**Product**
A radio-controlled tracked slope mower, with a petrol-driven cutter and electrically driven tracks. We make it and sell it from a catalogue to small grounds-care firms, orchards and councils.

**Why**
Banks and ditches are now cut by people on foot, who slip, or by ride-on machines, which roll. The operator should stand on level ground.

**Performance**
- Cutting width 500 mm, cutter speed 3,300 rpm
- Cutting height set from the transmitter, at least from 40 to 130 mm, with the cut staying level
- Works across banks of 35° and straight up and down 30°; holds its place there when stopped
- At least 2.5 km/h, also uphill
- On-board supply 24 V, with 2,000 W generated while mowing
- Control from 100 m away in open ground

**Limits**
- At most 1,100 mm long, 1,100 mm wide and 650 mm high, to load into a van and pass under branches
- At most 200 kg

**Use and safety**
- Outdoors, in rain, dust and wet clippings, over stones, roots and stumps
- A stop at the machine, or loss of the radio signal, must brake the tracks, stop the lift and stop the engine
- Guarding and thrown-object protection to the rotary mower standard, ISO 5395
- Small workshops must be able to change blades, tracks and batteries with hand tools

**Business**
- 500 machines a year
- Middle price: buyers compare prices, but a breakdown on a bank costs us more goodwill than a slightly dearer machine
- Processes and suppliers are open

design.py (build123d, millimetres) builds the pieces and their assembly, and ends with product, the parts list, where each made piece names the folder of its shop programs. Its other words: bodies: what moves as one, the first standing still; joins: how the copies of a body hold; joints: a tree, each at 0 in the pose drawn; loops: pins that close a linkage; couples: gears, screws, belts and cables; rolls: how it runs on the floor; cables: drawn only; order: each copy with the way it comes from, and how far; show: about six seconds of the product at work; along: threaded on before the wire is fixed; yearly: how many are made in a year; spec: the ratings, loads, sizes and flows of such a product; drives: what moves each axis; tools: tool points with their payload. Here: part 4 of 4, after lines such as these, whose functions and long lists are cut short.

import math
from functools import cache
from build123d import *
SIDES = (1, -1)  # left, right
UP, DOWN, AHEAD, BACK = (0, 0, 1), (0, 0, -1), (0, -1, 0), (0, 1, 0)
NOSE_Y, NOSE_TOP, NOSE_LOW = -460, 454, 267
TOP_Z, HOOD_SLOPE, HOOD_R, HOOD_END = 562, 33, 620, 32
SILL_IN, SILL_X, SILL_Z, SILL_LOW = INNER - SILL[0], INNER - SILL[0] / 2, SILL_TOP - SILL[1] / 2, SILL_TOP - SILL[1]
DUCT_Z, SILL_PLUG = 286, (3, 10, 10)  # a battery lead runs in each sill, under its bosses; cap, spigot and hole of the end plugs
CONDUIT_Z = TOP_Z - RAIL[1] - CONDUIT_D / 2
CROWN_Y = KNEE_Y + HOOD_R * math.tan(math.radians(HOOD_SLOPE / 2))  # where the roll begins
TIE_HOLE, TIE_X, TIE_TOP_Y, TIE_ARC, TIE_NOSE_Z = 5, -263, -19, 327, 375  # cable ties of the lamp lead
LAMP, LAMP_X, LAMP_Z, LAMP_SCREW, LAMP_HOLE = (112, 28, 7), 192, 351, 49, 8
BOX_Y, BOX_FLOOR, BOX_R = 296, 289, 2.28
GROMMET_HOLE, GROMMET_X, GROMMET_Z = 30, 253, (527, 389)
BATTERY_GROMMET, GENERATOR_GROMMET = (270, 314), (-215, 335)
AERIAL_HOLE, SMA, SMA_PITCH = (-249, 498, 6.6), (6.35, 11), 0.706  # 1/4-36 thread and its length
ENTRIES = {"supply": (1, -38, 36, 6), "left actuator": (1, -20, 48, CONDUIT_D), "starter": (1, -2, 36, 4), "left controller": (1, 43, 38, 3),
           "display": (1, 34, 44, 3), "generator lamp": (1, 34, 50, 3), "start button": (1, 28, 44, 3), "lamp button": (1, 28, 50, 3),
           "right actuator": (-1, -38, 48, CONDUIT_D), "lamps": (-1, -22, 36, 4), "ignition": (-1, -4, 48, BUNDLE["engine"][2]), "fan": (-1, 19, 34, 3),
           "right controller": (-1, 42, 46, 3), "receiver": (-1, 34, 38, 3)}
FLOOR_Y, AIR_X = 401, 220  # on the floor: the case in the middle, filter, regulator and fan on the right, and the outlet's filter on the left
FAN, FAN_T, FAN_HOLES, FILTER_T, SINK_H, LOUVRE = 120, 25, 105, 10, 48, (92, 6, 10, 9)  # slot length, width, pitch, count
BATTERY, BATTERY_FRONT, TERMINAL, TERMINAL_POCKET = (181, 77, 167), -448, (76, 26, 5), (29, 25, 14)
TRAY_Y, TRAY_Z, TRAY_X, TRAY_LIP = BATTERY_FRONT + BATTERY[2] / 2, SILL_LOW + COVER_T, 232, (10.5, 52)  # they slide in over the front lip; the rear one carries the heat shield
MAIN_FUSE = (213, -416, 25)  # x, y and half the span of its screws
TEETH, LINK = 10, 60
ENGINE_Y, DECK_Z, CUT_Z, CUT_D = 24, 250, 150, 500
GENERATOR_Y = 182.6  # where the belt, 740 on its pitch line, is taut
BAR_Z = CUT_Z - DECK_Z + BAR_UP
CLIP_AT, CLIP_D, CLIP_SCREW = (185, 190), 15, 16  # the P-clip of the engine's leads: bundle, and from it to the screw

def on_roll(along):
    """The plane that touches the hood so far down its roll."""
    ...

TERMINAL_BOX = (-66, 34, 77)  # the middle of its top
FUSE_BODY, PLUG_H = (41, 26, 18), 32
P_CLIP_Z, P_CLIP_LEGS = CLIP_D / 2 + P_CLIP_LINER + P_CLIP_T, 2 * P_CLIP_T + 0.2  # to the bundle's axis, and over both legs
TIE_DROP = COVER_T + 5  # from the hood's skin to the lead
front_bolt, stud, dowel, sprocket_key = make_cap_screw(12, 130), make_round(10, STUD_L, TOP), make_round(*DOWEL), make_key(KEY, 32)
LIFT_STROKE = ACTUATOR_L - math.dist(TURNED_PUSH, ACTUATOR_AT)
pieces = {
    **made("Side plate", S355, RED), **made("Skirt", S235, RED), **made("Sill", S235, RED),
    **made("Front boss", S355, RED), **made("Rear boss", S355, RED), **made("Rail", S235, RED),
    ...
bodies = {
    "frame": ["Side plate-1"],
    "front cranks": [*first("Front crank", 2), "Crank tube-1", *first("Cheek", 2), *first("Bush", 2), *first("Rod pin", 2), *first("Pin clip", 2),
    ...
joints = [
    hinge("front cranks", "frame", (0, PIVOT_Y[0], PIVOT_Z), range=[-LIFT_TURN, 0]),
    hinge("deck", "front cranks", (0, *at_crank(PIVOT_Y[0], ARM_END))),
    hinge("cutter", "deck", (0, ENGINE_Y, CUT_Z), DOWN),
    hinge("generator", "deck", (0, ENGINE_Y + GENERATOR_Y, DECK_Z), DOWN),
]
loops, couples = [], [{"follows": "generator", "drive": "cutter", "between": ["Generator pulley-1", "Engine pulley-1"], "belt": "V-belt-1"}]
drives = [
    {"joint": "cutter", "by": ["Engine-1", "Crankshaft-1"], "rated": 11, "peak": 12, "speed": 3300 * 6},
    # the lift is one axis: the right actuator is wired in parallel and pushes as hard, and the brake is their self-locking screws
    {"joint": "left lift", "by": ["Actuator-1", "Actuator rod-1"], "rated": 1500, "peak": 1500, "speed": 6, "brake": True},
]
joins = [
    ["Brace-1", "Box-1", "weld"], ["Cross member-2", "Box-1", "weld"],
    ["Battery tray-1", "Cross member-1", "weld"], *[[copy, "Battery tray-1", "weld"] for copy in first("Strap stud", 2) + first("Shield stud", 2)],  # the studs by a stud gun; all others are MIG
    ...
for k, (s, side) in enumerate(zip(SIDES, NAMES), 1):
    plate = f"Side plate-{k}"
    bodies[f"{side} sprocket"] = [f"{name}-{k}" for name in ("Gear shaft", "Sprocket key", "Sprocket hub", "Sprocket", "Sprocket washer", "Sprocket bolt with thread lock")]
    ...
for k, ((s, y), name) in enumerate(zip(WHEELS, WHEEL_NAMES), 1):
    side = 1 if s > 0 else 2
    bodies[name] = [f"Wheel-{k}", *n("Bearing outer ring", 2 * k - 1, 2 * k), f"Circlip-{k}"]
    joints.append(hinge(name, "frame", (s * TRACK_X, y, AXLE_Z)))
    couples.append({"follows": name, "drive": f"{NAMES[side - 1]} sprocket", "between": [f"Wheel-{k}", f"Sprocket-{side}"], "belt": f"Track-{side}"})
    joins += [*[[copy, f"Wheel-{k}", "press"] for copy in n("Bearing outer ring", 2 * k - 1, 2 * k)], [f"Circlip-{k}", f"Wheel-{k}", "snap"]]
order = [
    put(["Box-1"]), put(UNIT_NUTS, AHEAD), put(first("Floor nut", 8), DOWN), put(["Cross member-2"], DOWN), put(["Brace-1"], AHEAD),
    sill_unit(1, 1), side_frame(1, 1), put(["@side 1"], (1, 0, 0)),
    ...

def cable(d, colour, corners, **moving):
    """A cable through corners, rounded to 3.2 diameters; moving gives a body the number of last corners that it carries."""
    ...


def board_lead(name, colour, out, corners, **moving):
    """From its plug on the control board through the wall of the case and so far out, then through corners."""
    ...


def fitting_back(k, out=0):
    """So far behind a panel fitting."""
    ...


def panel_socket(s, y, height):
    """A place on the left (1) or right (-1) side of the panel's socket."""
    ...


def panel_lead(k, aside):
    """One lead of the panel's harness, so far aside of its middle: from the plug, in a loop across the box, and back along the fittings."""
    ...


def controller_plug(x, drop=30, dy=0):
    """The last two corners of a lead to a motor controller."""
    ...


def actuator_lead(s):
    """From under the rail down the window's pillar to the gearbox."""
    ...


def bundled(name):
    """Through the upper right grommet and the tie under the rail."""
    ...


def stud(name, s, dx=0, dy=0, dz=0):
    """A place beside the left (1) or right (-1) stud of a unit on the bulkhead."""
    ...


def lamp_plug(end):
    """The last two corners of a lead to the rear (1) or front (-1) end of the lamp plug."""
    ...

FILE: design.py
def lamp_lead(s, dx=0):
    """From a lamp up the inside of the nose, beside the batteries."""
    x = s * LAMP_X + dx
    return [(x, NOSE_Y, LAMP_Z), (x, NOSE_Y + 18, LAMP_Z), (x, NOSE_Y + 12, LAMP_Z + 34)]


def engine_lead(aside):
    """Through the lower left grommet, under the motor's conduit, and in a loop that follows the deck down to the P-clip."""
    x, y, z = CLIP_AT[0], ENGINE_Y + CLIP_AT[1], DECK_Z + P_CLIP_Z + aside
    lane, level = GROMMET_X + aside, GROMMET_Z[1] - 7.6
    return [(lane, 365, level), (lane, 260 - aside, level), (100 + aside, 260 - aside, level), (100 + aside, 272, 300 + aside), (x, 284, z), (x, y + 10, z), (x, y - 30, z)]


def battery_lead(s):
    """From an outer terminal, sideways and then forward."""
    x = BATTERY[0] / 2 + TERMINAL[0] + TERMINAL[2]
    return [(s * x, TERMINAL_Y, TERMINAL_Z), (s * 208, TERMINAL_Y, TERMINAL_Z), (s * 208, -355, TERMINAL_Z)]


def sill_lead(s):
    """Along the inside of a sill and through the bulkhead."""
    x, z = BATTERY_GROMMET
    return [(s * SILL_X, -427, DUCT_Z), (s * SILL_X, 215, DUCT_Z), (s * x, 272, z), (s * x, 334, z)]


TERMINAL_Y, TERMINAL_Z = BATTERY_FRONT + BATTERY[2] - 7, TRAY_Z + BATTERY[1] / 2 + TERMINAL[1]
FUSE_X, FUSE_Y, FUSE_Z, FUSE_STUD = *MAIN_FUSE[:2], TRAY_Z + FUSE_BODY[2] + 5, FUSE_BODY[0] / 2 - 10
BOX_TOP = Vector(TERMINAL_BOX) + Vector(0, ENGINE_Y + GENERATOR_Y, DECK_Z)
LEAD_Z = TOP_Z - TIE_DROP
cables = [
    cable(9, "red", [(s * (BATTERY[0] / 2 - TERMINAL[0] - TERMINAL[2]), TERMINAL_Y, TERMINAL_Z) for s in SIDES]),  # battery to battery
    cable(9, "red", [*battery_lead(1), (FUSE_X, -380, FUSE_Z), (FUSE_X, FUSE_Y + FUSE_STUD + 6, FUSE_Z)]),  # plus to fuse
    cable(9, "red", [(FUSE_X + 6, FUSE_Y - FUSE_STUD, FUSE_Z), (FUSE_X + 24, FUSE_Y - FUSE_STUD, FUSE_Z), *sill_lead(1), stud("plus bar", 1, 6, 2)]),
    cable(9, "black", [*battery_lead(-1), (-208, -427, 310), *sill_lead(-1), (-200, 314, 310), (-14, 314, 310), stud("minus bar", -1, dy=1.5, dz=-6)]),
    cable(9, "red", [stud("plus bar", -1, -5, 1, 3), stud("contactor", 1, 5, 1, -3)]),
    cable(7, "red", [stud("contactor", -1, dz=6), (125, 338, 389), *controller_plug(116)]),
    cable(7, "red", [stud("contactor", -1, -6), (108, 338.5, 349), (80, 335, 349), (-116, 335, 349), *controller_plug(-116)]),
    *[cable(7, "black", [stud("minus bar", s, 6 * s), (s * 80, 316, 418), controller_plug(s * 80)[1]]) for s in SIDES],
    cable(7, "red", [(-190, 341, 326), (-190, 315, 326), (-120, 328, 326), (-60, 330, 300), (191, 336, 295.5), stud("plus bar", -1, dz=-6)]),  # regulator to plus
    cable(7, "black", [(-166, 341, 340), (-166, 314, 340), (-60, 314, 340), (-44, 352, 385), (-14, 354, 418), stud("minus bar", -1, dy=4)]),  # regulator to minus
    cable(7, "red", [stud("plus bar", 1, dz=6), (219, 338, 352), (232, 345, 372), (215, 372, 400), (223, 350, 436), stud("solenoid", -1, dz=-6)]),
    cable(4, "red", [stud("plus bar", -1, dz=6), (191, 338, 342), (183, 320, 358), stud("control fuse", -1, dz=-6)]),
    cable(7, "black", [stud("solenoid", 1, 6), (281, 338, 469), (281, 370, 430), *engine_lead(3.6), (144, 132, 274), (124, 122, 344), (124, 78, 344)], deck=5),  # starter
    cable(7, "black", [stud("minus bar", 1, dy=4), (14, 362, 418), (90, 396, 398), (249, 396, 381), *engine_lead(-3.6), (116, 134, 264), (78, 86, 278)], deck=4),  # engine earth
    *[cable(14, "black", [*controller_plug(s * 152, 48)[::-1], (s * GROMMET_X, 372, GROMMET_Z[1] + 4.4), (s * GROMMET_X, 212, GROMMET_Z[1] + 4.4)]) for s in SIDES],  # track motors
    cable(16, "black", [(GENERATOR_GROMMET[0], FLOOR_Y - FAN / 2, GENERATOR_GROMMET[1]), (GENERATOR_GROMMET[0], 243, GENERATOR_GROMMET[1]), (-195, 250, 448),
                        (BOX_TOP.X, 248, 448), tuple(BOX_TOP)], deck=1),  # generator, with its loop
    board_lead("ignition", "black", 40, [(-140, 372, 445), (-247, 385, 480), *bundled("engine"), (-190, 178, 480), (-128, 224, 430), (-134, 205, 300), (-142, 100, 292),
                                         (-142, ENGINE_Y, 285), (-100, ENGINE_Y, 285)], deck=3),  # the engine's harness, with its loop
    board_lead("left actuator", "black", 36, [(136, 368, 470), (GROMMET_X, 362, CONDUIT_Z), (GROMMET_X, 258, CONDUIT_Z), *actuator_lead(1)], left_actuator=1),
    board_lead("right actuator", "black", 34, [(-120, 358, 470), (-180, 358, 490), (-258, 368, 470), *bundled("actuator"), *actuator_lead(-1)], right_actuator=1),
    board_lead("lamps", "black", 20, [(-105, 350, 440), (-170, 348, 505), *bundled("lamps"), *lamp_plug(1)]),
    cable(4, "black", [*lamp_plug(-1)[::-1], (TIE_X, 0, LEAD_Z), (TIE_X, CROWN_Y, LEAD_Z),
                       *[tuple(on_roll(along).from_local_coords((-TIE_X, 0, -TIE_DROP))) for along in (80, 160, 240, TIE_ARC - 14, TIE_ARC + 14)],
                       (TIE_X, -438, 440), *lamp_lead(-1, -2)[::-1]]),  # plug to lamp, under the hood
    cable(4, "black", [*lamp_lead(-1, 2), *[(s * 40, NOSE_Y + TIE_DROP, TIE_NOSE_Z) for s in (-1, 1)], *lamp_lead(1)[::-1]]),  # lamp to lamp
    cable(4, "red", [stud("control fuse", 1, dy=4), (207, 352, 378), (90, 356, 378), (63, 352, 385), stud("relay", 1, dy=4)]),
    board_lead("supply", "red", 22, [(122, 363, 372), (41, 366, 380), stud("relay", -1, dy=4)]),  # relay to board, with its return
    cable(4, "black", [stud("relay", -1, dz=-14), (41, 328, 354), (14, 320, 358), stud("minus bar", 1, dz=-6)]),  # the returns of board and coils
    cable(3, "red", [stud("relay", -1, dz=6), (41, 328, 402), *controller_plug(39, 18)]),  # enable and brake supply
    cable(3, "red", [stud("relay", -1, -6), (0, 330, 385), (-39, 330, 396), *controller_plug(-39, 18)]),
    board_lead("starter", "black", 14, [(114, 399, 372), (165, 392, 380), (190, 350, 436), (200, 316, 432), (236, 316, 430), (236, 316, 449)]),
    board_lead("fan", "black", 24, [(-124, 420, 362), (FAN / 2 - AIR_X, 420, 362)]),
    board_lead("receiver", "black", 16, [(-116, 435, 400), (-175, 405, 412), (-180, 346, 436), (-192, 306, 436), (-226, 306, 436), (-226, 306, 455)]),
    cable(2, "grey", [(-226, 306, 483), (-226, 306, 498), (-232, 322, 498), (-249, 324, 498), (-249, BOX_Y + SMA[1], 498)]),  # receiver to the stub antenna
    cable(3, "grey", [(-212, 306, 483), (-212, 306, 502), (-205, 328, 502), (-205, 335, 428), (-205, 425, 418), (-80, 425, 400), fitting_back(4, 20), fitting_back(4)]),  # and to the panel's, with its loop
    board_lead("left controller", "black", 12, [(112, 444, 378), (48, 420, 420), (48, 345, 430), *controller_plug(48, 22)]),
    board_lead("right controller", "black", 11, [(-111, 443, 378), (-48, 400, 410), (-48, 345, 430), *controller_plug(-48, 22)]),
    *[board_lead(name, "black", 12, [panel_socket(-1, FLOOR_Y + ENTRIES[name][1], ENTRIES[name][2])]) for name in ("display", "generator lamp", "start button", "lamp button")],
    cable(4, "red", [stud("control fuse", 1, dz=-6), (207, 324, 358), (200, 365, 345), (185, 420, 337), panel_socket(1, 420, 46)]),  # to the stop button and the charging socket
    cable(4, "black", [stud("minus bar", 1, 4, 2, 4), (30, 345, 445), (130, 405, 412), (178, 410, 380), (178, 410, 329), panel_socket(1, 410, 38)]),  # from the charging socket
    cable(3, "red", [panel_socket(1, 410, 20), (170, 410, 311), (150, 345, 308), (140, 318, 308), (140, 318, 327)]),  # from the stop button to the contactor's coil
    cable(3, "red", [(132, 312, 371), (132, 312, 385), (100, 312, 385), (73, 312, 385)]),  # and on to the relay's, with the return
    *[cable(4, "black", panel_lead(k, aside)) for k, aside in zip((0, 1, 2, 3, 5, 6), [(x, y, x) for y in (-5, 0, 5) for x in (-2.2, 2.2)])],
]


def driven(turns):
    """Both sprockets turned so often, and the way that the tracks have carried the machine."""
    return {"left sprocket": 360 * turns, "right sprocket": 360 * turns, "roll": TEETH * LINK * turns}


# The hand transmitter and the mains charger, which are bought and come loose with it, are left out
product = {
    "name": "Radio-controlled tracked slope mower",
    "yearly": 500,
    "pieces": pieces, "bodies": bodies, "joins": joins, "joints": joints, "loops": loops, "couples": couples, "drives": drives, "cables": cables, "order": order,
    "rolls": {"along": list(AHEAD), "wheels": []},  # it runs on its tracks, and steers by their difference; no wheel touches the ground
    "tools": [{"on": "Blade bar-1", "at": [0, ENGINE_Y, DECK_Z + BAR_Z], "payload_kg": 0}],
    "show": [
        {"move": {"cutter": 720, "left lift": -LIFT_STROKE}, "seconds": 1.5},
        {"light": True, "seconds": 0.3},
        {"move": {"cutter": 2520, **driven(1.5)}, "seconds": 2, "steady": True},
        {"move": {"cutter": 3240, "left lift": 0}, "seconds": 1.2},
        {"move": {"cutter": 4680, **driven(0)}, "seconds": 2, "steady": True},
    ],
    "spec": {"size": [950, 940, TOP_Z], "grams": 175000, "volts": 24, "watts": 2000, "use": "vehicle, outdoor", "rpm": 3300,
             "loads": [{"joint": "left sprocket", "newton_metres": 160}, {"joint": "cutter", "newton_metres": 12}]},
}
